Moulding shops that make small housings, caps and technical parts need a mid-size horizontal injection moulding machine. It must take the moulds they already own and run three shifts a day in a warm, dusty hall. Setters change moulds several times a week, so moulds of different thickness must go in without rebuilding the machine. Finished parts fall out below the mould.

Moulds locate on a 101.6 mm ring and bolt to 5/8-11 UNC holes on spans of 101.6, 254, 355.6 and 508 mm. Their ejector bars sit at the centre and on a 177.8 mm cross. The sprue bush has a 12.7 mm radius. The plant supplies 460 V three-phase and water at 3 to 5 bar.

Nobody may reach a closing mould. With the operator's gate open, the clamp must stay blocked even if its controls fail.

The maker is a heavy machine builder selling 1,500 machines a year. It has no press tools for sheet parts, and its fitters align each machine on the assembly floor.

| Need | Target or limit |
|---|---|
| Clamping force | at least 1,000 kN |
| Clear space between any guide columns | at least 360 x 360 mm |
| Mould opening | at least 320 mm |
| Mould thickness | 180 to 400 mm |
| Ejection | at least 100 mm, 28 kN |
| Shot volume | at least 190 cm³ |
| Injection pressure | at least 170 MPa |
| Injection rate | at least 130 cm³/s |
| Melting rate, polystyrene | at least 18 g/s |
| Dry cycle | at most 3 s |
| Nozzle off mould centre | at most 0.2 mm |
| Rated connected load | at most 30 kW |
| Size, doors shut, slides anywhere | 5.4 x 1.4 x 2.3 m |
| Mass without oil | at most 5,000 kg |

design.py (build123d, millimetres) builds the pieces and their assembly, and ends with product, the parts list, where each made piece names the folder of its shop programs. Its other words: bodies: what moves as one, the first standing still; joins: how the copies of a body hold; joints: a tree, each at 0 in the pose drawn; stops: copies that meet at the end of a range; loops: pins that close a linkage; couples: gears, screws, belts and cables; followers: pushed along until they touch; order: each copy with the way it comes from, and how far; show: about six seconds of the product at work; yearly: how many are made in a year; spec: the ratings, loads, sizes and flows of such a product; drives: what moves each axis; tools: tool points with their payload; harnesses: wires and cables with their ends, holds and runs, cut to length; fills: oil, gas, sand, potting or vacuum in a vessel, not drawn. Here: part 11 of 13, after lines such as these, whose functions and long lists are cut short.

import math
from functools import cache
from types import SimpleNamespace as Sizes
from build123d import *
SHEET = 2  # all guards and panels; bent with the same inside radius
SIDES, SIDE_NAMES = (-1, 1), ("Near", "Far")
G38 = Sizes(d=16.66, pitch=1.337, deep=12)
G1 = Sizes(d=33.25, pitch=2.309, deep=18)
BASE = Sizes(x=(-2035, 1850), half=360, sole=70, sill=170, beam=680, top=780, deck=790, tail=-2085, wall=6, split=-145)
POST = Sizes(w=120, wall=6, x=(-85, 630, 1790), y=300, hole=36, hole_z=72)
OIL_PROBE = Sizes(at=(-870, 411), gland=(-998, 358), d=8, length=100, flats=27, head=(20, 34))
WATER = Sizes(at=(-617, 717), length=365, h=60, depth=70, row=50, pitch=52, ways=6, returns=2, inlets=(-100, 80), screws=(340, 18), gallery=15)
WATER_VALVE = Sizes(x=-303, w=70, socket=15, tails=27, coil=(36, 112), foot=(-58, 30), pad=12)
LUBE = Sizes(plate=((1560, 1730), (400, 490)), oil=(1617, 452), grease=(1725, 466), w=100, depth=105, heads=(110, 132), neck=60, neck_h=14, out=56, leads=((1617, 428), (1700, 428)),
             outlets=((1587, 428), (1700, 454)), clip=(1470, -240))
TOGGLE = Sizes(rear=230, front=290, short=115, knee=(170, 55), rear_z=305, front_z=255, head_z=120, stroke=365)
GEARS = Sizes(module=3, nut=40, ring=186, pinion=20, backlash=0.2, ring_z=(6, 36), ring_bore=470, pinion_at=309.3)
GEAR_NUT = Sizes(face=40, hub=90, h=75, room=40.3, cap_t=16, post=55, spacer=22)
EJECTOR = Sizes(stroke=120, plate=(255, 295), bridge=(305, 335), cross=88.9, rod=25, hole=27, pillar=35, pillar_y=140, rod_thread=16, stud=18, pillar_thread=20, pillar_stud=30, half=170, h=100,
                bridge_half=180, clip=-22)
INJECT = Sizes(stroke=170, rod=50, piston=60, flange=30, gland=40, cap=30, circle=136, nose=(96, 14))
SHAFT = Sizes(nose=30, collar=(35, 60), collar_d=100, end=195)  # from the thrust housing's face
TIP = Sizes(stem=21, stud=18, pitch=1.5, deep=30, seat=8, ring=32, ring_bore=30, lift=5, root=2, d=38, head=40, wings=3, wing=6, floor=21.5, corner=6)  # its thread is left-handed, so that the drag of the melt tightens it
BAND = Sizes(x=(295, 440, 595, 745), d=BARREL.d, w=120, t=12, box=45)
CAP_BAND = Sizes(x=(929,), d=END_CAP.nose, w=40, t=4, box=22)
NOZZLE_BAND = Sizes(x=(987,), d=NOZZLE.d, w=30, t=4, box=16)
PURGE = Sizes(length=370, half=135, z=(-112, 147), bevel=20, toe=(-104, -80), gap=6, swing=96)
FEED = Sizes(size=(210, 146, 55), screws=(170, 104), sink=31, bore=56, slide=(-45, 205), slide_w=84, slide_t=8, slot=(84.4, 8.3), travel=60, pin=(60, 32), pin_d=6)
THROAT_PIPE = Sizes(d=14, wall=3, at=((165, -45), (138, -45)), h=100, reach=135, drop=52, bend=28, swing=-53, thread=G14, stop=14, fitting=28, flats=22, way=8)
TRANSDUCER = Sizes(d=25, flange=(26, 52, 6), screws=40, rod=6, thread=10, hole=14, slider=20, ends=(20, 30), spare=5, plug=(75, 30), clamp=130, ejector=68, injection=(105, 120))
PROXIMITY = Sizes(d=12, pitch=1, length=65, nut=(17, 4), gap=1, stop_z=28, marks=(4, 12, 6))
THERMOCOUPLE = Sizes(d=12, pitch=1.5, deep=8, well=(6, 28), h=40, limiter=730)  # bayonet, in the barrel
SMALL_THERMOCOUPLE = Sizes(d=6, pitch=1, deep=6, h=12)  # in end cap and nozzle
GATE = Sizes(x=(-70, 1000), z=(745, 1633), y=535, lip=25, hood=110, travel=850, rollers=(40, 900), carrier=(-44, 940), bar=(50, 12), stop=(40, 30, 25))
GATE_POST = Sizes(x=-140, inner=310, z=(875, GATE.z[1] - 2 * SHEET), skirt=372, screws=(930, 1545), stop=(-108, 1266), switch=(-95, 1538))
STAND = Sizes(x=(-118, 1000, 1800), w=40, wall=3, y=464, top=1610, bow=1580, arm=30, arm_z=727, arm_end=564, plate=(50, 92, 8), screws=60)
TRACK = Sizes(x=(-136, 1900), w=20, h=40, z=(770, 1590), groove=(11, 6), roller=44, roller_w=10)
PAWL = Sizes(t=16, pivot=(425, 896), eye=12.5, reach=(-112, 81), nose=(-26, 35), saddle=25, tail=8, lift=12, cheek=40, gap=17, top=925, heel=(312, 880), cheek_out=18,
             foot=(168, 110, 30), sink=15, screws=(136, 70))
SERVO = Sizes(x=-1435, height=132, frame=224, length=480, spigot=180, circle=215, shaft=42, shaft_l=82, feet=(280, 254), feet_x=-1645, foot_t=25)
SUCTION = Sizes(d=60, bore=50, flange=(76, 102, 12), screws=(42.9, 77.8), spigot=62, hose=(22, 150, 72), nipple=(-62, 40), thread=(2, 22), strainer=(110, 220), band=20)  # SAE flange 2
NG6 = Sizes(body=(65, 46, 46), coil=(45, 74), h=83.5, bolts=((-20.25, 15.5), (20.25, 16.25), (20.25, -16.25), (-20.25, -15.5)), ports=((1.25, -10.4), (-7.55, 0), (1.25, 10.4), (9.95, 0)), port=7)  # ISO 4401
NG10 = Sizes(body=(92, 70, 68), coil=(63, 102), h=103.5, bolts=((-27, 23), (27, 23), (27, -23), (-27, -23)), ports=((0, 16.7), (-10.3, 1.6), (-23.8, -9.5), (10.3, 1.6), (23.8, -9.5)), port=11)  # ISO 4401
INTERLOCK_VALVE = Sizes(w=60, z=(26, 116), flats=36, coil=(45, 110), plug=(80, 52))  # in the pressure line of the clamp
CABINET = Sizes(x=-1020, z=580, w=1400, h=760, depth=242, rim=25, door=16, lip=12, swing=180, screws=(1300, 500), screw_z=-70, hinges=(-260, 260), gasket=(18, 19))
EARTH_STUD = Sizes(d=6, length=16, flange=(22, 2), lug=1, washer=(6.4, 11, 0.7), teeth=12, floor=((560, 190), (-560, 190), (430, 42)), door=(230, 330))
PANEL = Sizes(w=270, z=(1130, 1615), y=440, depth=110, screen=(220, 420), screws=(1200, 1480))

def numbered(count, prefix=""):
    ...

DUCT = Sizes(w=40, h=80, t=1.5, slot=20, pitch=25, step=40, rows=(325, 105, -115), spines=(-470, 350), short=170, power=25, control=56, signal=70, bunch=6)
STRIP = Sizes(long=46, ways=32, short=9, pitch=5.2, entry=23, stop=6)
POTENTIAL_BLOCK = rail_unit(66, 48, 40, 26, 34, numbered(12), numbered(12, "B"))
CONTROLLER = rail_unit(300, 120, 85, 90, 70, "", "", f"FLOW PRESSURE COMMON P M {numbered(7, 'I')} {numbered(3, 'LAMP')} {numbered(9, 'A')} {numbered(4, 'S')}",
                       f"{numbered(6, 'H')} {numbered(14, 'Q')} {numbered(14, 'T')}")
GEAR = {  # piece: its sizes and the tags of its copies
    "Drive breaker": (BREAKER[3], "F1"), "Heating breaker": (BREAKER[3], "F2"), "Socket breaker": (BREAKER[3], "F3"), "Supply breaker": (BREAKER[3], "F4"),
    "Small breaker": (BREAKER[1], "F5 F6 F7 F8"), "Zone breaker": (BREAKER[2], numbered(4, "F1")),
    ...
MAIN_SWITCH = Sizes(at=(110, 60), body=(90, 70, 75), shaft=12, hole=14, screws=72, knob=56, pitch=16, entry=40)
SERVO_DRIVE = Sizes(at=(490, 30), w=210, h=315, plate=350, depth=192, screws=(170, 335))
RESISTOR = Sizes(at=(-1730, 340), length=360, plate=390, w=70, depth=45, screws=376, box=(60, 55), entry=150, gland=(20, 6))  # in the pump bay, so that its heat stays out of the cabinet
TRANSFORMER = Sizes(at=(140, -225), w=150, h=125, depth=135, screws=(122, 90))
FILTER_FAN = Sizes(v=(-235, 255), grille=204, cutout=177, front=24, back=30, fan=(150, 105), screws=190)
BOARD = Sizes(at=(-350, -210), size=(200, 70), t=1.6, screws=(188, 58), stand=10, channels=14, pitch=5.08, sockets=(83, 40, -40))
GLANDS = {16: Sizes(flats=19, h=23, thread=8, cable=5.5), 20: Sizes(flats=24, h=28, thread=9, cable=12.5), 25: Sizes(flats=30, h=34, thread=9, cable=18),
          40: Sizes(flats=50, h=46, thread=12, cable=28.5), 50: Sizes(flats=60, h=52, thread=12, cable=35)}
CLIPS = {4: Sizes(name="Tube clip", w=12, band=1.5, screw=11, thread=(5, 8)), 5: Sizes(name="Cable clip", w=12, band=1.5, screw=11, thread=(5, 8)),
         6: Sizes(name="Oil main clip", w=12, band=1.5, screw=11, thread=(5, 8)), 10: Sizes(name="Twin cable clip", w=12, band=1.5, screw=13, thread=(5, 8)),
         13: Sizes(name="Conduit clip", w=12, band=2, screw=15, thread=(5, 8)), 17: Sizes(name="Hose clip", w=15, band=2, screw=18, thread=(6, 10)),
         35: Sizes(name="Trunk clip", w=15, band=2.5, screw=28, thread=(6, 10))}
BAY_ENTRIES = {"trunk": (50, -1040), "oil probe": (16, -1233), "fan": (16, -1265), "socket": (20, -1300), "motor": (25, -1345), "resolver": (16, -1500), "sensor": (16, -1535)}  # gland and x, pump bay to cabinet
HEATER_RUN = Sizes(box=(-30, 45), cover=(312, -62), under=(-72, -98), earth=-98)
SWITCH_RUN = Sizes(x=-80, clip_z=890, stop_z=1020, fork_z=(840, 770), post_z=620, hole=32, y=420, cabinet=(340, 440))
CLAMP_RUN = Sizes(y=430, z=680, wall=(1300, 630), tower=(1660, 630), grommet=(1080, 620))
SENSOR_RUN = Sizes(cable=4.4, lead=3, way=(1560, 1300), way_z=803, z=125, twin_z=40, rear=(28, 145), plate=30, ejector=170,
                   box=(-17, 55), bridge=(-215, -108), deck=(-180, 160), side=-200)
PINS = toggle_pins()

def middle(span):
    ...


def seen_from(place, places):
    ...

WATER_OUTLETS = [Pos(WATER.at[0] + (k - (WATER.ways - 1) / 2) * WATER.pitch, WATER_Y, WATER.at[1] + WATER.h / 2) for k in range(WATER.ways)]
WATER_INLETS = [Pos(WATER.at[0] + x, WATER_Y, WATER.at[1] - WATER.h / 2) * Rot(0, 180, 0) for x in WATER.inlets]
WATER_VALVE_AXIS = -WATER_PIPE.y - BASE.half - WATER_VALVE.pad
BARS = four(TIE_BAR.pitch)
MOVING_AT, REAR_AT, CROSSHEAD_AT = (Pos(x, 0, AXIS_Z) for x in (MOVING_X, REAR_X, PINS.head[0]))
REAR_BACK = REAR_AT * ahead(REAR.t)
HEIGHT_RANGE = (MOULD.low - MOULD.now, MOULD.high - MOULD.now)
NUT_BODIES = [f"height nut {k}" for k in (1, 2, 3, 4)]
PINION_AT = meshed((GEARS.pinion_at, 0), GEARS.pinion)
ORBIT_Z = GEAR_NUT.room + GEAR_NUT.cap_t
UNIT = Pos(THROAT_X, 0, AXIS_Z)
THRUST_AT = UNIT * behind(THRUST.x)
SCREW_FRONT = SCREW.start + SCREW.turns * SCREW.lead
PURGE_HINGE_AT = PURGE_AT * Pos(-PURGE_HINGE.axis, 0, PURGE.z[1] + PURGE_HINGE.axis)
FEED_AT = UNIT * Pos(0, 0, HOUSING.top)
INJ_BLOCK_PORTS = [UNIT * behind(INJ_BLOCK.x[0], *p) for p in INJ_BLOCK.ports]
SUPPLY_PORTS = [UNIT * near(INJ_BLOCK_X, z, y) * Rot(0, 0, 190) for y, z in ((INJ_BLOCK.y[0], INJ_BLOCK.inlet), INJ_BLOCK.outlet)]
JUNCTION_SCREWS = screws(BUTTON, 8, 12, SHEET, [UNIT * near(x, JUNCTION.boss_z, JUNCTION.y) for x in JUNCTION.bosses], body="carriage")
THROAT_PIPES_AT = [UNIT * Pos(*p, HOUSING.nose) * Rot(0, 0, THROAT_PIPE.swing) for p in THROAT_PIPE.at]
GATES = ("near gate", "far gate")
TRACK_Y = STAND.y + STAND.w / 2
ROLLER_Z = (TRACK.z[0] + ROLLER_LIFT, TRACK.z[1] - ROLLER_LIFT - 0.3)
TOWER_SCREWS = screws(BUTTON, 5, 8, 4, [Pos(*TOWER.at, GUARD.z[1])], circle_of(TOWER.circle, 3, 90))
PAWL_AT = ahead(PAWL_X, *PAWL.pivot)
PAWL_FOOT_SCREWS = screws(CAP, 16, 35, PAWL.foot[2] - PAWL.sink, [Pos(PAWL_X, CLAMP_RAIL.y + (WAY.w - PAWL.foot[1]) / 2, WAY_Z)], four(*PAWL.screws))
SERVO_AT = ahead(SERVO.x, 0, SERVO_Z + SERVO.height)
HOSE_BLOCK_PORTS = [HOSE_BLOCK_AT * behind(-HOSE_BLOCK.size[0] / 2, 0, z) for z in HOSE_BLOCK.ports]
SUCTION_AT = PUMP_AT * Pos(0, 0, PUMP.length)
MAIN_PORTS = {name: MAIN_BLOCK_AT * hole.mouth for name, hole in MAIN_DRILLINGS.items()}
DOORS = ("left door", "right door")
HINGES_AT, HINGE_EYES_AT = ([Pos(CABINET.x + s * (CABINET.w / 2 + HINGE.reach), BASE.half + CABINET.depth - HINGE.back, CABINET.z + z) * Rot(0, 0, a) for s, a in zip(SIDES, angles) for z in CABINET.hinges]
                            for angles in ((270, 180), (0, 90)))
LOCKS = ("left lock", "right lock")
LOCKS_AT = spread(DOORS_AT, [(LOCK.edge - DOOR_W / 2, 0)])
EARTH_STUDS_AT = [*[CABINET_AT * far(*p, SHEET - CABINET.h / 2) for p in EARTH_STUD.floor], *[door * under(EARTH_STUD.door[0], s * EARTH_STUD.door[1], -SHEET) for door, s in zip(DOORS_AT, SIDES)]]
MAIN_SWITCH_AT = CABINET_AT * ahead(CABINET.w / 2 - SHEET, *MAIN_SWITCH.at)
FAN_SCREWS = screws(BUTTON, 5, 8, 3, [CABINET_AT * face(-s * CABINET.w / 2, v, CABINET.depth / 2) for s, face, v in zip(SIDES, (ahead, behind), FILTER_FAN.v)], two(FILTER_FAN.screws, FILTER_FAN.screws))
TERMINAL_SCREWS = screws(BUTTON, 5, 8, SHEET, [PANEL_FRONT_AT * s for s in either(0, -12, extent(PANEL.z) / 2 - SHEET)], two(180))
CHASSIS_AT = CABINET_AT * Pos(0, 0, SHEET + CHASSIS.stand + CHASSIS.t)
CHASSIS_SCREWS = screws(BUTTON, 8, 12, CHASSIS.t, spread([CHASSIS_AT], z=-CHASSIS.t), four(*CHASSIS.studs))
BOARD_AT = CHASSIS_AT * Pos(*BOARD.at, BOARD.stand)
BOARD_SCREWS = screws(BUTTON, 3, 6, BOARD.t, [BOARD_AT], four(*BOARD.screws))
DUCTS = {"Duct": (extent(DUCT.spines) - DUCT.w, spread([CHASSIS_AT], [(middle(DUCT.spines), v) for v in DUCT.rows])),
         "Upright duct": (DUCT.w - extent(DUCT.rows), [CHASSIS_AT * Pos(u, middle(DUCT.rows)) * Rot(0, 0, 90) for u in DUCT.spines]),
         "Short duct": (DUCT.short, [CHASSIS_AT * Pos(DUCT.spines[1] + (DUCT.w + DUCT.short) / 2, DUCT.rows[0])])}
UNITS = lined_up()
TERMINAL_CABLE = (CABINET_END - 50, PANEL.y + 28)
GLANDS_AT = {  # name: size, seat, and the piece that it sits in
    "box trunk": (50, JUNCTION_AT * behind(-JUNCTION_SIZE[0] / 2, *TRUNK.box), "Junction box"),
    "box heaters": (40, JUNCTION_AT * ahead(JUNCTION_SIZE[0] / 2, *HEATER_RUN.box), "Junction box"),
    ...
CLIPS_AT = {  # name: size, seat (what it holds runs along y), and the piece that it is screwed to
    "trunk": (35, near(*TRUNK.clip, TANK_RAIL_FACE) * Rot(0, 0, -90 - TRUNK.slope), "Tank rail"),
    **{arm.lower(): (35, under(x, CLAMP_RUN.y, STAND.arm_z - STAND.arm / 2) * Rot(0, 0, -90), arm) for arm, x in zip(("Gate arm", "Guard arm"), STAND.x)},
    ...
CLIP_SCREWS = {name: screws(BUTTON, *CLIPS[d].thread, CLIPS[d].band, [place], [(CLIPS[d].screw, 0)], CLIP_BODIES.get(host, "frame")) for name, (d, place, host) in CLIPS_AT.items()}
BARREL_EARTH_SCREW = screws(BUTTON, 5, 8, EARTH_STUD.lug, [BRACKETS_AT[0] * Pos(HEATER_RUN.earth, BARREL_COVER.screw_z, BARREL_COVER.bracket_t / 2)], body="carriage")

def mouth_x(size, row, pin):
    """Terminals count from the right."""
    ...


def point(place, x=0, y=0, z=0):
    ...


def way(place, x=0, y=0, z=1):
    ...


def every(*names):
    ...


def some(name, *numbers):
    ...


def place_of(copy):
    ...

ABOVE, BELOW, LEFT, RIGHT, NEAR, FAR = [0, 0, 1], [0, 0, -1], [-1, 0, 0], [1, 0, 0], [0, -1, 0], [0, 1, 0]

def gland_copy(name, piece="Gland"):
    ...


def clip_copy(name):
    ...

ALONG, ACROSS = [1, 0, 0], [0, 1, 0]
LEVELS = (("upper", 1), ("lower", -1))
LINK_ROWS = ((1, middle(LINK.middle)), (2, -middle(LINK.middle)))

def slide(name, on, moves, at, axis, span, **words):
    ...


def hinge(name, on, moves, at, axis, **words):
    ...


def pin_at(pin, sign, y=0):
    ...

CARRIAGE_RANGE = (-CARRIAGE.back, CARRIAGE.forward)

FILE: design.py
JOINTS = [
    slide("mould height", "frame", "rear platen", point(REAR_AT), ALONG, HEIGHT_RANGE),
    slide("clamp", "rear platen", "crosshead", point(CROSSHEAD_AT), LEFT, (0, TOGGLE.stroke)),
    {"name": "platen", "type": "slide", "on": "rear platen", "moves": "platen", "at": point(MOVING_AT), "axis": LEFT},
    *[j for level, s in LEVELS for j in (
        hinge(f"{level} rear link", "rear platen", f"{level} rear link", pin_at(PINS.rear, s), ACROSS),
        *[hinge(f"{level} front link {k}", f"{level} rear link", f"{level} front link {k}", pin_at(PINS.elbow, s, y), ACROSS) for k, y in LINK_ROWS],
        hinge(f"{level} short link", "crosshead", f"{level} short link", pin_at(PINS.head, s), ACROSS))],
    *[hinge(nut, "rear platen", nut, point(REAR_BACK, *p, GEAR_NUT.face), ALONG) for nut, p in zip(NUT_BODIES, BARS)],
    hinge("ring gear", "rear platen", "ring gear", point(REAR_BACK, z=middle(GEARS.ring_z)), ALONG),
    hinge("height motor", "rear platen", "height motor", point(PINION_AT, z=ORBIT_Z), ALONG),
    slide("ejector", "platen", "ejector", point(MOVING_AT, EJECTOR.plate[0]), LEFT, (0, EJECTOR.stroke)),
    slide("carriage", "frame", "carriage", point(UNIT), ALONG, CARRIAGE_RANGE),
    slide("injection", "carriage", "ram", point(THRUST_AT), LEFT, (0, INJECT.stroke)),
    hinge("screw", "ram", "screw", point(THRUST_AT, z=SHAFT.collar[0]), LEFT),
    slide("check ring", "screw", "check ring", point(UNIT, SCREW_FRONT + TIP.seat), ALONG, (0, TIP.lift), holds_by="load"),
    hinge("pump", "frame", "pump rotor", point(SERVO_AT), ALONG),
    slide("hopper slide", "carriage", "hopper slide", point(FEED_AT), LEFT, (0, FEED.travel)),
    *[slide(gate, "frame", gate, [GATE.rollers[0], s * (TRACK_Y + TRACK.w / 2), ROLLER_Z[0]], ALONG, (0, GATE.travel)) for gate, s in zip(GATES, SIDES)],
    hinge("purge guard", "frame", "purge guard", point(PURGE_HINGE_AT), ACROSS, range=[0, PURGE.swing], holds_by=["Purge hinge leaf-1", "Purge hinge-1"]),
    hinge("pawl", "frame", "pawl", point(PAWL_AT), ALONG, range=[0, PAWL.lift]),
    *[hinge(door, "frame", door, point(at), ABOVE, range=sorted([0, -s * CABINET.swing]), holds_by="hand", after={lock: 90})
      for door, lock, at, s in zip(DOORS, LOCKS, HINGES_AT[::2], SIDES)],
    *[hinge(lock, door, lock, point(LOCKS_AT[k - 1]), ACROSS, range=[0, 90], holds_by=[f"Lock spindle-{k}", f"Door lock-{k}"]) for k, (door, lock) in enumerate(zip(DOORS, LOCKS), 1)],
    hinge("main switch", "frame", "main switch", point(MAIN_SWITCH_AT), LEFT, range=[0, 90], holds_by=["Main switch knob-1", "Main switch-1"]),
]


# ---------------------------------------------------------------- the circuit
HEATERS = every("Barrel heater", "End cap heater", "Nozzle heater")
ZONES = [(band, x, amps) for band, amps in ((BAND, 6.1), (CAP_BAND, 1.8), (NOZZLE_BAND, 0.7)) for x in band.x]
HEATER_NETS = [(net, amps) for k, (band, _, amps) in enumerate(ZONES, 1) for net in (f"H{k}A", f"H{k}B" if band is BAND else "N")]
COILS = {  # the valve board's channels in order: net, and the first of its two terminals
    "INJECT": ("X1", 14), "SUCK_BACK": ("X1", 16), "CHARGE": ("X1", 18), "NOZZLE_ON": ("X1", 20), "NOZZLE_OFF": ("X1", 22), "WATER": ("X2", 13),
    "EJECT": ("X3", 1), "EJECT_BACK": ("X3", 3), "CLOSE": ("X3", 5), "OPEN": ("X3", 7), "THICKER": ("X3", 9), "THINNER": ("X3", 11), "OIL": ("X3", 13), "GREASE": ("X3", 15),
}
CONTACTS = {"rear gate": 1, "purge": 5, "rear stop": 9, "front gate": 21, "front stop": 25}  # the first of each switch's four terminals on X2
SAFETY_LOOPS = {"S1": ("STOP", ["rear stop", "front stop"]), "S2": ("GATE", ["rear gate", "front gate", "purge"])}
INTERLOCK_TERMINAL, INTERLOCK_NETS = 29, ("VALVES", "0V", "+24V", "OIL_SHUT")  # the interlock valve's coil and its position switch, on X2
OIL_PROBE_TERMINAL, OIL_PROBE_NETS = 8, ("TC_OIL+", "TC_OIL-")  # on X4
SENSORS = {  # net: the sensor, and the first of its three terminals
    "SCREW_WAY": ("Injection transducer-1", "X1", 24), "SCREW_SPEED": ("Proximity switch-4", "X1", 27), "NOZZLE_HOME": ("Proximity switch-3", "X1", 30),
    "CLAMP_WAY": ("Clamp transducer-1", "X3", 21), "EJECTOR_WAY": ("Ejector transducer-1", "X3", 24), "THINNEST": ("Proximity switch-1", "X3", 27), "THICKEST": ("Proximity switch-2", "X3", 30),
}
PROBES = [*every("Thermocouple")[:-1], *every("Small thermocouple"), every("Thermocouple")[-1]]  # one for each zone, and the limiter's
PROBE_TERMINAL = STRIP.long + 1 - 2 * len(PROBES)
PROBE_NETS = [f"TC{k + 1}{pole}" for k in range(len(PROBES)) for pole in "+-"]
LAMPS = ("GREEN", "AMBER", "RED")
LAMP_TERMINAL = 17
PHASES = ("L1", "L2", "L3")
EARTH = "green-yellow"


def wires(mm2, colour, amps, *rows):
    """Each row is "net from to"."""
    return [[*row.split(), f"{mm2} mm2 {colour} flex 600 V", amps] for row in rows]


def three_phase(mm2, amps, net, start, starts, end, ends):
    return wires(mm2, "black", amps, *[f"{net}{phase} {start}.{a} {end}.{b}" for phase, a, b in zip(PHASES, starts, ends)])


def power_wires():
    return [
        *three_phase(16, 37, "", "Q0", "246", "F1", "135"),
        *three_phase(10, 24, "DRIVE_", "F1", "246", "K1", "135"), *three_phase(10, 24, "DRIVE_ON_", "K1", "246", "U1", PHASES),
        *three_phase(6, 16, "HEAT_", "F2", "246", "K2", "135"), *wires(6, "black", 16, "HEAT_ON_L1 K2.2 F11.1", "HEAT_ON_L2 K2.4 F11.3", "HEAT_ON_L3 K2.6 F12.1"),
        *[w for k in (1, 2, 3, 4) for w in wires(1.5, "black", 6.1, f"Z{k} F1{k}.2 V{k}.L", f"H{k}A V{k}.T X1.{2 * k - 1}", f"H{k}B F1{k}.4 X1.{2 * k}")],
        *three_phase(2.5, 8, "SOCKET_", "F3", "246", "X4", "123"),
        *three_phase(1.5, 0.8, "AUX_", "F4", "246", "G1", PHASES), *wires(1.5, "black", 1.5, "AUX_L1 F4.2 T1.1", "AUX_L3 F4.6 T1.2"),
        *wires(1.5, "red", 2.5, "230V T1.L1 F5.1", "HEAT_230V F5.2 K2.7", "Z5 K2.8 V5.L", "Z5 V5.L V6.L", "H5A V5.T X1.9", "H6A V6.T X1.11"),
        *wires(1.5, "red", 0.3, "230V T1.L2 F6.1", "FANS F6.2 X4.5", "FANS F6.2 M1.L"), *wires(1.5, "white", 1.8, "N T1.N1 X1.10", "N T1.N2 X1.12", "N T1.N3 X4.6", "N T1.N4 M1.N"),
        *wires(16, EARTH, 0, "PE Q0.PE PE.1"), *wires(10, EARTH, 0, "PE PE.2 U1.PE", "PE PE.B1 FRAME.1"),
        *wires(2.5, EARTH, 0, "PE PE.6 G1.PE", "PE PE.B2 X4.4", "PE PE.B3 X4.7", "PE PE.B4 T1.PE", "PE PE.B5 X1.13", "PE PE.B6 M1.PE"),
        *wires(2.5, EARTH, 0, "N>PE T1.N5 PE.3", "0V>PE G1.M2 PE.4"),
    ]


def board_pin(channel, output):
    half = BOARD.channels // 2
    return f"J{2 + channel // half}.{2 * (channel % half) + 2 - output}"


def sensor_nets(net):
    return ("+10V", "AGND", net) if "transducer" in SENSORS[net][0] else ("+24V", "0V", net)


def sensor_wires(returns):
    """The controller feeds the sensors itself, through its own fuse. The thermocouples go on in extension wire of type K."""
    analogue, supplies, digital = iter(numbered(9, "A1.A").split()), iter(numbered(4, "A1.S").split()), iter(numbered(6, "A1.I").split()[2:])
    rows = [f"{name} {next(source)} {tag}.{number + k}" for net, (copy, tag, number) in SENSORS.items()
            for k, (name, source) in enumerate(zip(sensor_nets(net), [analogue] * 3 if "transducer" in copy else (supplies, returns, digital)))]
    inputs = [*[f"A1.T{k + 1}" for k in range(2 * len(ZONES))], "B1.T1", "B1.T2"]
    return [*wires(0.25, "blue", 0.02, *rows),
            *[w for k, net in enumerate(OIL_PROBE_NETS) for w in wires(0.25, ("green", "white")[k], 0, f"{net} A1.T{2 * len(ZONES) + 1 + k} X4.{OIL_PROBE_TERMINAL + k}")],
            *[w for k, (net, pin) in enumerate(zip(PROBE_NETS, inputs)) for w in wires(0.25, ("green", "white")[k % 2], 0, f"{net} {pin} X1.{PROBE_TERMINAL + k}")]]


def control_wires():
    loops = []
    for relay, (net, switches) in SAFETY_LOOPS.items():
        for channel in (1, 2):
            chain = [f"{relay}.S{channel}1", *[f"X2.{CONTACTS[s] + 2 * channel - k}" for s in switches for k in (2, 1)], f"{relay}.S{channel}2"]
            loops += [f"{net}{channel}_{k} {a} {b}" for k, (a, b) in enumerate(zip(chain[::2], chain[1::2]))]
    points = [pin for row in POTENTIAL_BLOCK.mouths for pin in row]
    fed = "A1.P S1.A1 S2.A1 B1.A1 B1.13 S1.23 S1.33 S2.23 S2.33".split()
    returned = [*"A1.M S1.A2 S2.A2 B1.A2 K1.A2 K2.A2 U1.M".split(), *[f"{tag}.A2" for tag in GEAR["Solid state relay"][1].split()]]
    return [
        *wires(2.5, "blue", 6, "SUPPLY G1.P1 F7.1", "SUPPLY G1.P2 F8.1", "+24V F7.2 P.1"), *wires(2.5, "white", 9, "0V G1.M1 M.1"),
        *wires(1.5, "blue", 6, "VALVE_FEED F8.2 S1.13", "VALVE_STOP S1.14 S2.13", "VALVES S2.14 J1.1"), *wires(1.5, "white", 3, "0V M.B9 X1.15", "0V M.B10 J1.2", "0V M.B11 X2.14", "0V M.B12 X3.2"),
        *wires(0.75, "blue", 0.5, *[f"+24V P.{k} {pin}" for k, pin in zip(points[1:], fed)]), *wires(0.75, "white", 0.5, *[f"0V M.{k} {pin}" for k, pin in zip(points[1:], returned)]),
        *wires(0.75, "blue", 0.3, "DRIVE_COIL S1.24 K1.A1", "HEAT_COIL B1.14 K2.A1", "TORQUE_ON S2.24 U1.STO", "STOP_OK S1.34 A1.I1", "GATES_OK S2.34 A1.I2"),
        *wires(0.5, "blue", 0.05, *loops, *[f"HEAT{k} A1.H{k} V{k}.A1" for k in range(1, len(ZONES) + 1)], *[f"{net} A1.LAMP{k + 1} X3.{LAMP_TERMINAL + k}" for k, net in enumerate(LAMPS)],
               *[f"{net}_IN A1.Q{k + 1} {board_pin(k, False)}" for k, net in enumerate(COILS)]),
        *wires(0.75, "blue", 1.5, *[f"{net} {board_pin(k, True)} {row}.{number}" for k, (net, (row, number)) in enumerate(COILS.items())]),
        *[w for k, (net, pin, colour, amps) in enumerate(zip(INTERLOCK_NETS, ("S2.14", "M.B8", "P.B8", "A1.I7"), ("blue", "white", "blue", "blue"), (1.3, 1.3, 0.02, 0.02)))
          for w in wires(0.75, colour, amps, f"{net} {pin} X2.{INTERLOCK_TERMINAL + k}")],
        *sensor_wires(f"M.{k}" for k in points[1 + len(returned):]),
    ]


# ---------------------------------------------------------------- wiring in the cabinet
def terminals(tag, row, pins):
    """An end at one row of a rail unit's terminals."""
    unit, side = UNITS[tag], (-1) ** row
    spots = {str(pin): (mouth_x(unit.size, row, str(pin)), side * unit.size.h / 2, DUCT.control if row > 1 else STRIP.entry) for pin in pins}
    return screw_end(unit.copy, spots, (0, side, 0), (-1, 0, 0))


def screw_end(copy, spots, out, row, by="ferrule"):
    place = place_of(copy)
    centre = [(min(values) + max(values)) / 2 for values in zip(*spots.values())]
    return {"on": copy, "by": by, "at": point(place, *centre), "out": way(place, *out), "row": way(place, *row), "pins": {pin: point(place, *spot) for pin, spot in spots.items()}}


def in_a_row(copy, pins, centre, out, row, pitch, by="ferrule"):
    pins = pins.split()
    return screw_end(copy, {pin: tuple(Vector(centre) + Vector(row) * pitch * (k - (len(pins) - 1) / 2)) for k, pin in enumerate(pins)}, out, row, by)

def on_stud(number, out):
    place = EARTH_STUDS_AT[number - 1]
    return {"on": f"Earth stud-{number}", "by": "ring M6", "at": point(place, z=EARTH_STUD.flange[1]), "out": out, "row": way(place)}


def length_along(*points):
    return round(sum(math.dist(a, b) for a, b in zip(points, points[1:])))


def spliced(legs, forks):
    """Makes one leg of two that meet where nothing branches off. A leg is its two ends with the points between them."""
    for key, at in forks.items():
        if len(pair := [leg for leg in legs if key in leg]) == 2:
            a, b = (leg if leg[-1] == key else leg[::-1] for leg in pair)
            legs = [leg for leg in legs if key not in leg] + [[*a[:-1], at, *b[-2::-1]]]
    return legs


def ducted(name, level, spine, thickest, rows, others):
    """Leads each wire from its terminal through a slot of the nearest duct, and from duct to duct through one of the upright ones.
    others: the ends that are on no rail unit, each with the points (u, v) on its way to the duct if that isn't straight."""
    used, ends, forks, legs, feet = {}, {tag: end for tag, (end, *_) in others.items()}, {}, [], set()

    def landed(terminal):
        tag, pin = terminal.split(".")
        if tag not in UNITS:
            return terminal
        row, pins = next((k, pins) for k, pins in enumerate(UNITS[tag].size.mouths) if pin in pins)
        end = f"{tag}{'abcd'[row]}{pins.index(pin) // DUCT.bunch + 1}"
        used.setdefault(end, (tag, row, {}))[2][pin] = True
        return f"{end}.{pin}"

    def fork(u, v):
        forks[key := f"u{u:g}v{v:g}"] = point(CHASSIS_AT, u, v, level)
        return key

    def in_slot(at):
        centre, room = round(at / DUCT.pitch) * DUCT.pitch, (DUCT.slot - thickest) / 2
        return round(centre + max(-room, min(room, at - centre)), 1)

    def on_chassis(at):
        return (CHASSIS_AT.inverse() * Pos(*at)).position

    def run(a, *rest):
        *via, b = rest
        start, stop = (forks.get(key) or tuple(Vector(ends[key]["at"]) + Vector(ends[key]["out"]) * 5) for key in (a, b))
        length, half_way = length_along(start, *via, stop) - 3 * len(via), (Vector(start) + Vector(stop)) / 2
        duct = min(every(*DUCTS), key=lambda copy: abs(seen_from(place_of(copy), [Pos(half_way)])[0].position.Y))
        words = {"cover": "sleeve"} if "M1" in (a, b) else {"in": duct} if length > (500 if via else 200) else {}
        return {"via": [a, length, *via, b], "dressed": True, **words}

    rows = [[net, landed(a), landed(b), *rest] for net, a, b, *rest in rows]
    ends.update({end: terminals(*where) for end, where in used.items()})
    half_row = (DUCT.rows[0] - DUCT.rows[1]) / 2
    stiff = {terminal.split(".")[0] for _, *pair, wire, _ in rows for terminal in pair if float(wire.split()[0]) >= 6}  # their bend starts before the slot
    for tag, end in ends.items():
        (u, v, w), beyond = on_chassis(end["at"]), on_chassis(Vector(end["at"]) + Vector(end["out"]) * 60)
        corners = others.get(tag, [end])[1:]
        if not corners:
            mouth = (u, in_slot(v)) if u < spine < 0 else (in_slot(u), v)
            row = min(DUCT.rows, key=lambda row: abs(row - beyond.Y))
            walls = (0,) if tag in stiff else (DUCT.w / 2, 0)
            corners = [(spine - wall, mouth[1]) if u < spine < 0 else (mouth[0], row + math.copysign(wall, v - row)) for wall in walls]
            end["at"] = end["at"] if "board" in end else point(CHASSIS_AT, *mouth, w)
        u, v = corners[-1]
        foot = (spine, DUCT.rows[1] + int((v - DUCT.rows[1]) / half_row) * half_row) if u == spine else (spine + int((u - spine - math.copysign(thickest + 10, u - spine)) / DUCT.step) * DUCT.step, v)
        feet |= {foot, (spine, foot[1])}
        legs.append([tag, *[point(CHASSIS_AT, *p, level) for p in corners if p != foot], fork(*foot)])
    for line in [sorted(f for f in feet if f[0] == spine), *[sorted(f for f in feet if f[1] == v) for v in DUCT.rows]]:
        legs += [[fork(*a), fork(*b)] for a, b in zip(line, line[1:])]
    legs = spliced(legs, forks)
    holds = {key: {"at": at, "along": ABOVE if key.startswith(f"u{spine}v") else RIGHT} for key, at in forks.items() if any(key in leg for leg in legs)}
    ends = {tag: {**end, "after": FAN_SCREWS.copies[-1]} if tag in ("Q0", "M1", "FRAME") else end for tag, end in ends.items()}
    return {"name": name, "after": BOARD_SCREWS.copies[-1], "ends": ends, "holds": holds, "runs": [run(*leg) for leg in legs], "wires": rows}


def cabinet_harnesses():
    drive, switch, up, right = SERVO_DRIVE, MAIN_SWITCH, (0, 1, 0), (1, 0, 0)
    low_corner = (DUCT.spines[1], DUCT.rows[2])
    power = {
        "Q0": [in_a_row("Main switch-1", "2 4 6 PE", (switch.body[0] / 2, 0, -switch.entry), right, up, switch.pitch), (CABINET.w / 2 - SHEET - switch.entry, DUCT.rows[0]), (510, DUCT.rows[0])],
        "U1": [in_a_row("Servo drive-1", "L1 L2 L3 PE", (0, drive.h / 2, DUCT.power), up, right, 13)],
        "T1": [in_a_row("Transformer-1", "1 2 PE L1 L2 N1 N2 N3 N4 N5", (0, TRANSFORMER.h / 2, DUCT.power), up, right, STRIP.pitch)],
        "M1": [in_a_row("Filter fan-1", "L N PE", (60, -72, -FILTER_FAN.fan[1]), (0, 0, -1), right, STRIP.pitch), (low_corner[0], FILTER_FAN.v[0] + 60), low_corner],
        "FRAME": [on_stud(3, RIGHT), (low_corner[0] + 10, 12 - CABINET.h / 2), low_corner],
    }
    sockets = {f"J{k}": [{"board": "Valve board-1", "ref": f"J{k}", "at": point(BOARD_AT, x, BOARD.size[1] / 2, 6), "out": ABOVE}] for k, x in enumerate(BOARD.sockets, 1)}
    control = {"U1": [in_a_row("Servo drive-1", "STO M", (-65, drive.h / 2, DUCT.control), up, right, STRIP.pitch)], **sockets}
    set_points = "FLOW PRESSURE COMMON"
    inputs, lane = in_a_row("Servo drive-1", set_points, (-40, drive.h / 2, DUCT.signal), up, right, STRIP.pitch), [point(CHASSIS_AT, u, DUCT.rows[0], DUCT.signal) for u in (-215, 50, 400)]
    return [ducted("Cabinet power", DUCT.power, DUCT.spines[1], 15, power_wires(), power), ducted("Cabinet control", DUCT.control, DUCT.spines[0], 10, control_wires(), control),
            single_cable("Set points", FAN_SCREWS.copies[-1], terminals("A1", 2, set_points.split()), inputs, {}, [862, *lane], "3x0.14 screened cable", 4, set_points.split(), 0.01)]


def cable(kind, d, start, end, cores, amps):
    """cores: net, and the pin at each end."""
    colours = iter(("brown", "black", "grey") if amps > 5 else ("brown", "blue", "black", "white", "grey", "pink", "red", "violet"))
    return {"kind": kind, "d": d, "from": start, "to": end, "cores": [[net, str(a), str(b), *((EARTH, 0) if net == "PE" else (next(colours), amps))] for net, a, b in cores]}


def supply_harness():
    switch, gland = MAIN_SWITCH, GLANDS_AT["supply"][1]
    return {
        "name": "Plant supply", "after": FAN_SCREWS.copies[-1],
        "ends": {"plant": {"by": "open", "at": point(gland, z=110), "out": RIGHT}, "Q0": in_a_row("Main switch-1", "1 3 5 PE", (-switch.body[0] / 2, 0, -switch.entry), LEFT, FAR, switch.pitch)},
        "holds": {"gland": in_gland("supply")},
        "runs": [{"via": ["plant", 93, "gland"], "cover": "conduit 21"}, {"via": ["gland", 126, "Q0"], "dressed": True}],
        "wires": [*three_phase(16, 37, "PLANT_", "plant", "123", "Q0", "135"), *wires(16, EARTH, 0, "PE plant.4 Q0.PE")],
    }


def door_bonds():
    return [{"name": f"{door.capitalize()} bond", "after": FAN_SCREWS.copies[-1], "ends": {"cabinet": on_stud(k, out), "door": on_stud(k + 3, out)},
             "runs": [["cabinet", 300, "door"]], "wires": wires(4, EARTH, 0, "PE cabinet.1 door.1")} for k, (door, out) in enumerate(zip(DOORS, (LEFT, RIGHT)), 1)]


# ---------------------------------------------------------------- wiring on the machine
def in_gland(name):
    d, place, _ = GLANDS_AT[name]
    return {"by": gland_copy(name), "at": point(place, z=(GLANDS[d].h - GLANDS[d].thread) / 2), "along": way(place)}


def in_clips(*names):
    return {name: {"by": clip_copy(name), "at": point(place, z=d / 2 + CLIPS[d].band), "along": way(place, 0, 1, 0)} for name, (d, place, _) in CLIPS_AT.items() if name in names}


def field_side(tag, first, count):
    return terminals(tag, 1, range(first, first + count))


def coil_cable(net, start):
    number = COILS[net][1]
    return cable("2x0.75 cable", GLANDS[16].cable, start, net, [(net, number, 1), ("0V", number + 1, 2)], 1.5)


def coil_plug(copy, size, end, side):
    """The cable leaves the plug of one of a valve's two coils sideways."""
    return in_a_row(copy, "1 2", (end * (size.body[0] / 2 + 15), side * 14, size.h - 15), (0, side, 0), RIGHT, 4, "screw")


def sensor_end(net):
    """A transducer comes with its cable; a switch takes an angled plug."""
    copy = SENSORS[net][0]
    if "transducer" in copy:
        return in_a_row(copy, numbered(3), (TRANSDUCER.plug[1], 0, TRANSDUCER.plug[0]), RIGHT, FAR, 1.5, "lead")
    return {"on": copy, "by": "M12 4", "at": point(place_of(copy), z=PROXIMITY.length), "out": way(place_of(copy)), "exit": {"SCREW_SPEED": NEAR, "NOZZLE_HOME": ABOVE}.get(net, FAR),
            "fitted_in_place": True, **({"after": PAWL_FOOT_SCREWS.copies[-1]} if SENSORS[net][1] == "X3" else {})}


def sensor_cable(net, start, onward=None):
    """It ends at its sensor, or goes onward to the same terminals of another row."""
    copy, _, number = SENSORS[net]
    kind, pins = ("3x0.25 screened robot cable", (1, 3, 2)) if "transducer" in copy else ("3x0.25 robot cable", (1, 3, 4))
    cores = [(name, number + k, number + k if onward else pins[k]) for k, name in enumerate(sensor_nets(net))]
    return cable(kind, SENSOR_RUN.cable, start, onward or net, cores, 0.02)


def probe_cable(k, start, onward=None):
    number = PROBE_TERMINAL + 2 * k
    cores = [(PROBE_NETS[2 * k + j], number + j, number + j if onward else j + 1) for j in (0, 1)]
    return cable(f"2x0.22 {'flex' if onward else 'PTFE'} thermocouple cable", SENSOR_RUN.lead, start, onward or f"t{k}", cores, 0)


def trunk_harness():
    coils = [row for net, (tag, _) in COILS.items() if tag == "X1" for row in ((net, "0.75 mm2 blue flex", 1.5), ("0V", "0.75 mm2 white flex", 1.5))]
    rows = [*[(net, f"1.5 mm2 {'white' if net == 'N' else 'black'} flex", amps) for net, amps in HEATER_NETS], ("PE", f"2.5 mm2 {EARTH} flex", 0), *coils]
    loads, signals = range(1, len(rows) + 1), range(len(rows) + 1, STRIP.long + 1)
    return {
        "name": "Injection unit trunk", "after": CHASSIS_SCREWS.copies[-1],
        "ends": {"box": terminals("X0", 0, loads), "cabinet": terminals("X1", 1, loads), "box signals": terminals("X0", 0, signals), "cabinet signals": terminals("X1", 1, signals)},
        "holds": {"gland": in_gland("box trunk"), **in_clips("trunk"), "wall": in_gland("trunk")},
        "runs": [{"via": ["box", 285, [-1400, -290, 1135], "gland"], "cover": "sleeve"}, ["box signals", 155, "gland"],
                 {"via": ["gland", 745, [-1700, -285, 1060], [-1820, -265, 900], "trunk", 1130, [-1500, -220, 630], [-1200, -40, 510], [-1060, 160, 330], "wall"], "cover": "conduit 26"},
                 {"via": ["wall", 140, "cabinet"], "cover": "ties"}, {"via": ["wall", 240, "cabinet signals"], "cover": "ties"}],
        "wires": [[net, f"cabinet.{k}", f"box.{k}", wire, amps] for k, (net, wire, amps) in zip(loads, rows)],
        "cables": [*[sensor_cable(net, "cabinet signals", "box signals") for net, (_, tag, _) in SENSORS.items() if tag == "X1"],
                   *[probe_cable(k, "cabinet signals", "box signals") for k in range(len(PROBES))]],
    }


def heater_harness():
    ends = {f"h{k}": {"on": copy, "by": "lead", "at": point(UNIT, x + band.w / 2, -band.box / 2, -band.d / 2 - band.t - 0.3 * band.box), "out": NEAR, "row": ALONG, "pitch": 6}
            for k, (copy, (band, x, _)) in enumerate(zip(HEATERS, ZONES))}
    ends["earth"] = {"on": BARREL_EARTH_SCREW.copies[0], "by": "ring M5", "at": point(BARREL_EARTH_SCREW.seats[0]), "out": BELOW, "row": RIGHT}
    for k, copy in enumerate(PROBES):
        size = SMALL_THERMOCOUPLE if "Small" in copy else THERMOCOUPLE
        ends[f"t{k}"] = in_a_row(copy, numbered(2), (0, -size.d / 2, size.h - 4), NEAR, RIGHT, 1.2, "lead")
    forks = {f"f{k}": {"at": point(UNIT, x, *HEATER_RUN.under), "along": ALONG} for k, x in enumerate((400, 450, 600, 750))}
    forks["f4"] = {"at": point(UNIT, 900, -54, -54), "along": ALONG}  # close in, to enter the platen's cone
    earth = len(HEATER_NETS) + 1
    return {
        "name": "Heaters", "after": JUNCTION_SCREWS.copies[-1],
        "ends": {"box": field_side("X0", 1, earth), "probes": field_side("X0", PROBE_TERMINAL, len(PROBE_NETS)), **ends},
        "holds": {"gland": in_gland("box heaters"), "cover": in_gland("cover"), **forks},
        "runs": [{"via": ["box", 136, "gland"], "cover": "sleeve"}, {"via": ["gland", 316, [-960, -255, 1065], "cover"], "cover": "conduit 21"}, ["cover", 95, "earth"],
                 *[{"via": via, "cover": "white sleeve"} for via in (["cover", 135, "f0", 52, "f1", 155, "f2", 155, "f3", 165, "f4", 130, point(UNIT, 965, -40, -32), "h5"],
                                                                    *[[f"f{k}", length, f"h{k}"] for k, length in enumerate((75, 80, 85, 85, 75))])],
                 {"via": ["probes", 330, [-1300, -310, 1025], "gland"], "cover": "sleeve"},
                 *[[fork, length, f"t{k}"] for k, (fork, length) in enumerate((("cover", 95), ("f1", 115), ("f2", 120), ("f3", 120), ("f3", 200), ("f4", 115), ("f2", 185)))]],
        "wires": [*[[net, f"box.{k + 1}", f"h{k // 2}.{k % 2 + 1}", f"1.5 mm2 {'white' if net == 'N' else 'black'} PTFE", amps] for k, (net, amps) in enumerate(HEATER_NETS)],
                  ["PE", f"box.{earth}", "earth.1", f"2.5 mm2 {EARTH} PTFE", 0]],
        "cables": [probe_cable(k, "probes") for k in range(len(PROBES))],
    }


def unit_coil_harnesses():
    coils = {  # the plug, the free lengths inside and outside the junction box, and the way
        "INJECT": (coil_plug("Injection valve-1", NG10, 1, 1), 290, 635, [-1450, -385, 1300], [-1460, -320, 1440], [-1465, -180, 1500]),
        "SUCK_BACK": (coil_plug("Injection valve-1", NG10, -1, 1), 255, 730, [-1300, -340, 1235], [-1200, -300, 1290], [-1290, -200, 1470], [-1345, -120, 1500]),
        "CHARGE": (in_a_row("Screw valve-1", "1 2", (0, -22, 27), NEAR, RIGHT, 4, "screw"), 230, 370, [-1350, -335, 1300], [-1385, -330, 1450]),
        "NOZZLE_ON": (coil_plug("Small valve-1", NG6, -1, 1), 215, 1085, [-1335, -345, 1330], [-1350, -260, 1520], [-1380, 80, 1520], [-1397, 288, 1430]),
        "NOZZLE_OFF": (coil_plug("Small valve-1", NG6, 1, 1), 205, 1090, [-1315, -345, 1330], [-1335, -260, 1520], [-1360, 80, 1520], [-1310, 288, 1430]),
    }
    return [{"name": f"Coil {net.lower().replace('_', ' ')}", "after": JUNCTION_SCREWS.copies[-1], "ends": {"box": field_side("X0", COILS[net][1], 2), net: plug},
             "holds": {"gland": in_gland(f"box coil {k}")}, "runs": [["box", inside, "gland", *outside, net]], "cables": [coil_cable(net, "box")]}
            for k, (net, (plug, inside, *outside)) in enumerate(coils.items())]


def unit_sensor_harness():
    nets = [net for net, (_, tag, _) in SENSORS.items() if tag == "X1"]
    return {
        "name": "Injection unit sensors", "after": JUNCTION_SCREWS.copies[-1],
        "ends": {"box": field_side("X0", SENSORS[nets[0]][2], 3 * len(nets)), **{net: sensor_end(net) for net in nets}},
        "holds": {"gland": in_gland("box sensors"), "fork": {"at": [-1345, -70, 1292], "along": FAR}, **in_clips("bridge", "deck", "side")},
        "runs": [["box", 200, [-1345, -295, 1020], [-1335, -320, 1065], [-1320, -297, 1125], "gland"], {"via": ["gland", 320, [-1320, -290, 1230], [-1324, -220, 1290], "fork"], "cover": "spiral"},
                 ["fork", 235, [-1355, 50, 1375], "SCREW_WAY"], ["fork", 110, "bridge", 410, [-1540, -190, 1300], "SCREW_SPEED"],
                 ["fork", 245, [-1350, 60, 1288], "deck", 195, [-1425, 250, 1280], "side", 225, "NOZZLE_HOME"]],
        "cables": [sensor_cable(net, "box") for net in nets],
    }


def interlock_harness(k, side):
    """A gate's switch and its stop button; at the rear the purge guard's switch and the water valve go with them."""
    s, run, gate, stop, conduit = SIDES[k], SWITCH_RUN, f"{side} gate", f"{side} stop", "grey conduit 14"
    clip, stand = in_clips(gate, stop).values()
    ends = {gate: in_a_row(f"Gate switch-{k + 1}", numbered(4), (0, -90, 15), NEAR, RIGHT, 2, "lead"), stop: in_a_row(f"Stop button contacts-{k + 1}", numbered(4), (0, -19, -30), NEAR, RIGHT, 2, "lead")}
    holds = {"clip": clip, "stand": stand, "fork": {"at": [*clip["at"][:2], run.fork_z[1]], "along": BELOW}, "gland": in_gland(side)}
    runs = [[stop, 230, [-92, s * 495, 1130], "stand", 268, "fork"], ["gland", 140, "cabinet"]]
    if side == "front":
        runs += [{"via": [gate, 560, [run.x, 547, GATE_POST.stop[1]], "clip", 120, "fork"], "cover": "grey conduit 9"}, {"via": ["fork", 535, [-85, 530, 600], [-160, 450, 450], "gland"], "cover": conduit}]
    else:
        ends |= {"purge": in_a_row("Purge switch-1", numbered(4), (-42, 0, 11), LEFT, FAR, 2, "lead"),
                 "WATER": in_a_row("Water valve-1", "1 2", (WATER_VALVE.coil[0] / 2, 92, WATER_VALVE_AXIS), RIGHT, FAR, 4, "screw")}
        holds |= {"tee": {"at": [*clip["at"][:2], run.fork_z[0]], "along": BELOW}, "post": {"at": [POST.x[0], -400, run.post_z], "along": FAR}}
        runs += [{"via": [gate, 560, [run.x, -547, GATE_POST.stop[1]], "clip", 50, "tee"], "cover": "grey conduit 9"},
                 {"via": ["purge", 700, [-305, -220, 1135], [-205, -420, 980], [-150, -560, 920], "tee"], "cover": "beige sleeve"}, ["WATER", 330, [-170, -400, 490], [-100, -450, 580], "post"],
                 {"via": ["tee", 70, "fork", 220, "post", 1295, *[[POST.x[0], y, run.post_z] for y in (-220, 220, 380)], [-90, 450, 540], [-150, 420, 360], "gland"], "cover": conduit}]
    cables = [cable("4x0.25 cable", 4.3, "cabinet", name, [(f"{net}{n // 2 + 1}_{i + n % 2}", CONTACTS[name] + n, n + 1) for n in range(4)], 0.05)
              for net, switches in SAFETY_LOOPS.values() for i, name in enumerate(switches) if name in ends] + [coil_cable("WATER", "cabinet")] * ("WATER" in ends)
    ends["cabinet"] = field_side("X2", CONTACTS[gate], sum(len(c["cores"]) for c in cables))
    return {"name": f"{side.capitalize()} interlocks", "after": CLIP_SCREWS["guard arm"].copies[0], "ends": ends, "holds": holds, "runs": runs, "cables": cables}


def clamp_harness():
    plugs = {net: coil_plug(copy, size, end, side) for copy, size, side, nets in (("Small valve-2", NG6, 1, ("EJECT_BACK", "EJECT")), ("Large valve-1", NG10, 1, ("CLOSE", "OPEN")), ("Small valve-3", NG6, 1, ("THINNER", "THICKER")))
             for end, net in zip(SIDES, nets)}
    pumps = {net: {"on": copy, "by": "screw", "at": [x, -BASE.half, z], "out": FAR, "row": ALONG, "pitch": 4}
             for net, copy, (x, z) in zip(("OIL", "GREASE"), every("Oil lubricator", "Grease pump"), LUBE.leads)}
    (x, z), stand = CLAMP_RUN.grommet, [STAND.x[2], STAND.y - STAND.w / 2 - 3]
    sensors = {net: sensor_end(net) for net, (_, tag, _) in SENSORS.items() if tag == "X3"}
    sensors["THINNEST"]["exit"] = FAR  # an angled plug, beside the pawl's foot
    return {
        "name": "Clamp valves and sensors", "after": TOWER_SCREWS.copies[-1],
        "ends": {"cabinet": field_side("X3", 1, LAMP_TERMINAL + len(LAMPS)), "signals": field_side("X3", SENSORS["CLAMP_WAY"][2], 3 * len(sensors)), **plugs, **pumps, **sensors,
                 "tower": in_a_row("Light tower-1", numbered(4), (0, 0, 0), BELOW, RIGHT, 2.5, "screw"), "safety": field_side("X2", INTERLOCK_TERMINAL, len(INTERLOCK_NETS)),
                 "interlock": in_a_row("Interlock valve-1", numbered(4), (*INTERLOCK_VALVE.plug, middle(INTERLOCK_VALVE.z)), FAR, RIGHT, 3, "screw")},
        "holds": {"gland": in_gland("clamp"), "wall": in_gland("clamp bay"), "outlet": in_gland("tower"), "floor": in_gland("floor"),
                  "pumps": {"at": [1600, -200, 450], "along": NEAR}, **{f"valves {k}": {"at": [at, -470, 690], "along": RIGHT} for k, at in enumerate((1190, 1290, 1420))},
                  **{f"stand {k}": {"tie": "Guard stand-6", "at": [stand[0], stand[1] - 2 * (k == 0), at], "along": ABOVE} for k, at in enumerate((860, 1150, 1440))},
                  **in_clips("gate arm", "guard arm", "way 1", "way 2", "twin", "motor plate", "rear", "platen", "ejector")},
        "runs": [{"via": ["cabinet", 150, "gland"], "cover": "ties"}, {"via": ["signals", 180, "gland"], "cover": "ties"}, ["safety", 290, "gland"],
                 {"via": ["gland", 188, "gate arm", 1120, "guard arm", 415, [1200, 500, 650], "wall"], "cover": "conduit 26"},
                 {"via": ["wall", 995, [x, -280, z], [x, -380, z], "valves 0", 103, "valves 1", 135, "valves 2"], "cover": "spiral"},
                 *[[f"valves {k}", length, net] for k, length, net in ((0, 100, "EJECT"), (1, 95, "EJECT_BACK"), (1, 120, "CLOSE"), (2, 95, "THICKER"), (2, 115, "OPEN"), (2, 175, "THINNER"))],
                 {"via": ["wall", 710, "pumps"], "cover": "spiral"}, ["pumps", 170, "OIL"], ["pumps", 205, "GREASE"], ["pumps", 205, "interlock"],
                 {"via": ["wall", 550, [1480, 200, 630], "outlet", 160, "floor"], "cover": "ties"}, ["floor", 175, "stand 0", 300, "stand 1", 300, "stand 2", 370, "tower"],
                 ["floor", 205, "way 1", 265, "way 2", 180, [1200, 366, 820], "THINNEST"], ["floor", 250, "THICKEST"],
                 {"via": ["stand 0", 640, [1620, 400, 1020], "twin"], "cover": "spiral"}, ["twin", 125, "motor plate", 320, [1575, 260, 1305], "CLAMP_WAY"],
                 ["twin", 165, "rear", 1080, [1230, 350, 1150], [1020, 385, 980], [800, 380, 1200], "platen", 205, [785, 205, 1295], "ejector", 175, "EJECTOR_WAY"]],
        "cables": [*[coil_cable(net, "cabinet") for net in (*plugs, *pumps)], *[sensor_cable(net, "signals") for net in sensors],
                   cable("4x0.5 cable", GLANDS[16].cable, "safety", "interlock", [(net, INTERLOCK_TERMINAL + k, k + 1) for k, net in enumerate(INTERLOCK_NETS)], 1.3),
                   cable("4x0.5 cable", GLANDS[16].cable, "cabinet", "tower", [(net, LAMP_TERMINAL + k, k + 1) for k, net in enumerate((*LAMPS, "0V"))], 0.1)],
    }


def single_cable(name, after, start, end, holds, via, kind, d, nets, amps):
    """One cable between two ends; without nets it comes ready-made."""
    pins = [list(e.get("pins", range(1, len(nets) + 1))) for e in (start, end)]
    lead = cable(kind, d, "a", "b", zip(nets, *pins), amps) if nets else {"kind": kind, "d": d, "from": "a", "to": "b", "amps": amps}
    return {"name": name, "after": after, "ends": {"a": start, "b": end}, "holds": holds, "runs": [["a", *via, "b"]], "cables": [lead]}


def pump_bay_harnesses():
    def at_drive(x, z, pins, pitch):
        return in_a_row("Servo drive-1", numbered(pins), (x, -SERVO_DRIVE.h / 2, z), NEAR, RIGHT, pitch)

    def at_motor(y, pins, pitch):
        return in_a_row("Servo motor-1", numbered(pins), (y, SERVO.frame / 2 + 40, -90), ABOVE, RIGHT, pitch)

    def through(name, entry, start, end, via, kind, nets, amps):
        return single_cable(name, CHASSIS_SCREWS.copies[-1], start, end, {"wall": in_gland(entry), **in_clips(*via)}, via, kind, GLANDS[BAY_ENTRIES[entry][0]].cable, nets.split(), amps)

    sensor = {"on": "Pressure sensor-1", "by": "M12 4", "at": point(MAIN_PORTS["sensor"], z=58), "out": LEFT}
    probe = in_a_row("Oil thermocouple-1", numbered(2), (-OIL_PROBE.head[0] / 2, 0, OIL_PROBE.head[1] - 8), LEFT, FAR, 1.5, "lead")
    resistor = in_a_row("Braking resistor-1", numbered(3), (RESISTOR.entry, 0, -RESISTOR.gland[1]), BELOW, RIGHT, 4, "screw")
    holds = {"wall": in_gland("oil probe"), "tank": in_gland("tank")}
    over_hose = point(SUCTION_AT, 0, SUCTION.hose[2] / 2 + 6, middle(SUCTION.hose[:2]) - 20)
    return [
        through("Pump motor", "motor", at_drive(-70, 110, 4, 12), at_motor(0, 4, 12), [280, "wall", 500, [-1340, 130, 370]], "4x10 screened cable", "U V W PE", 30),
        through("Resolver", "resolver", at_drive(-10, 50, 8, 2.5), at_motor(50, 8, 2.5), [215, "wall", 815, [-1430, 110, 440], [-1480, 220, 310]], "8x0.14 screened cable", "REF+ REF- SIN+ SIN- COS+ COS- PTC+ PTC-", 0.05),
        through("Oil pressure", "sensor", at_drive(25, 50, 3, 3.5), sensor, [215, "wall", 1170, [-1500, 230, 215], [-1330, 60, 200], [-1320, -250, 260], [-1300, -335, 460]], "3x0.34 screened cable", "SENSOR+ SIGNAL SENSOR-", 0.02),
        through("Motor fan", "fan", field_side("X4", 5, 3), at_motor(-50, 3, 5), [120, "wall", 630, [-1280, 150, 380], [-1340, -20, 480]], "3x0.75 cable", "FANS N PE", 0.2),
        through("Socket box", "socket", field_side("X4", 1, 4), in_a_row("Socket box-1", numbered(4), (0, 0, 0), BELOW, RIGHT, 4), [119, "wall", 440, [-1400, 240, 220], "socket 1", 234, "socket 2", 850, [-1980, 100, 220], [-1960, -180, 380]],
                "4x2.5 cable", "SOCKET_L1 SOCKET_L2 SOCKET_L3 PE", 8),
        single_cable("Braking resistor", CHASSIS_SCREWS.copies[-1], at_drive(70, 75, 3, 10), resistor, {}, [167], "3x4 screened silicone cable", 10.6, ["DC+", "BRAKE", "PE"], 5),
        single_cable("Oil temperature", CHASSIS_SCREWS.copies[-1], field_side("X4", OIL_PROBE_TERMINAL, 2), probe, holds,
                     [130, "wall", 840, over_hose, "tank", 155], "2x0.5 flex thermocouple cable", GLANDS[16].cable, OIL_PROBE_NETS, 0),
    ]


def terminal_harness():
    socket = {"on": "Controller-1", "by": "M12 8", "at": point(UNITS["A1"].place, 30 - CONTROLLER.w / 2, 0, CONTROLLER.depth), "out": FAR, "fitted_in_place": True}
    lead = {"on": "Operator terminal-1", "by": "lead", "at": [TERMINAL_CABLE[0], PANEL.y + PANEL.depth - 45, PANEL.z[0] + 90], "out": NEAR}
    return single_cable("Operator terminal", TERMINAL_SCREWS.copies[-1], socket, lead, {"top": in_gland("terminal"), "panel": in_gland("panel")}, [360, "top", 160, "panel", 115], "8x0.25 cable", GLANDS[16].cable, [], 0.9)


# ---------------------------------------------------------------- oil and water
OIL_BAR, RETURN_BAR = 160, 5


def oil_flow(bar, inlet, outlet, bore):
    return {"of": "oil", "bar": bar, "in": point(inlet, z=-G1.deep - 10), "out": point(outlet, z=-G1.deep - 10), "bore": bore}


FLOWS = [oil_flow(OIL_BAR, MAIN_PORTS["from pump"], MAIN_PORTS["to clamp"], 12), oil_flow(OIL_BAR, MAIN_PORTS["from pump"], HOSE_BLOCK_PORTS[1], 12),
         oil_flow(RETURN_BAR, MAIN_PORTS["from clamp"], MAIN_PORTS["to cooler"], 16), oil_flow(RETURN_BAR, INJ_BLOCK_PORTS[1], SUPPLY_PORTS[1], 8),
         {**oil_flow(4, *THROAT_PIPES_AT[::-1], 6), "of": "water", "in": point(THROAT_PIPES_AT[1], z=-THROAT_PIPE.thread.deep - 6)},
         *[{"of": "water", "bar": 4, "in": point(inlet, z=-G38.deep - 2), "out": point(outlet, z=-G38.deep - 2), "bore": 8}
           for inlet, outlet in ((WATER_INLETS[1], WATER_OUTLETS[WATER.returns]), (WATER_OUTLETS[0], WATER_INLETS[0]))]]
PIPED = {
    "Hose block-1": some("Hose end", 1, 2), "Injection manifold-1": [*some("Hose end", 3, 4), "Hose elbow-1"], "Screw motor-1": every("Hose union"),
    "Injection housing-1": ["Hose elbow-2", *some("Small hose end", 7, 8)], "Carriage cylinder-1": ["Small hose elbow-3"], "Carriage cylinder-2": ["Small hose elbow-4"],
    "Interlock valve-1": ["Hose end-9"], "Clamp manifold-1": [*some("Hose end", 5, 6), *some("Small hose end", 1, 2, 3, 4), "Large hose end-5"], "Clamp gland-1": ["Hose elbow-3"], "Clamp cap-1": ["Hose end-7"],
    "Height motor-1": some("Small hose elbow", 1, 2), "Ejector cylinder-1": some("Small hose end", 5, 6), "Main manifold-1": [*some("Large hose end", 1, 2, 3), "Hose end-8"],
    "Gear pump-1": ["Large hose elbow-1"], "Oil cooler-1": some("Large hose elbow", 2, 3), "Return filter-1": ["Large hose end-4"],
}


def hose(name, kind, d, after, start, via, end):
    return {"name": name, "after": after, "ends": {"a": start, "b": end}, "holds": in_clips(*via),
            "runs": [["a", *via, "b"]], "cables": [{"kind": kind, "d": d, "from": "a", "to": "b"}]}


def oil_hose(name, size, after, start, *via):
    """A hose between two fittings; the last of via is the second of them."""
    def mouth(copy):
        spot, out = ((size.end, 0, size.elbow), ALONG) if "elbow" in copy else ((0, 0, size.end), ABOVE)
        return {"on": next(host for host, ends in PIPED.items() if copy in ends), "drawn": copy, "by": "fitting", "at": point(place_of(copy), *spot), "out": way(place_of(copy), *out)}

    return hose(name, f"black tight-bend hydraulic hose {size.d}x{size.bore} for 225 bar", size.d, after, mouth(start), via[:-1], mouth(via[-1]))
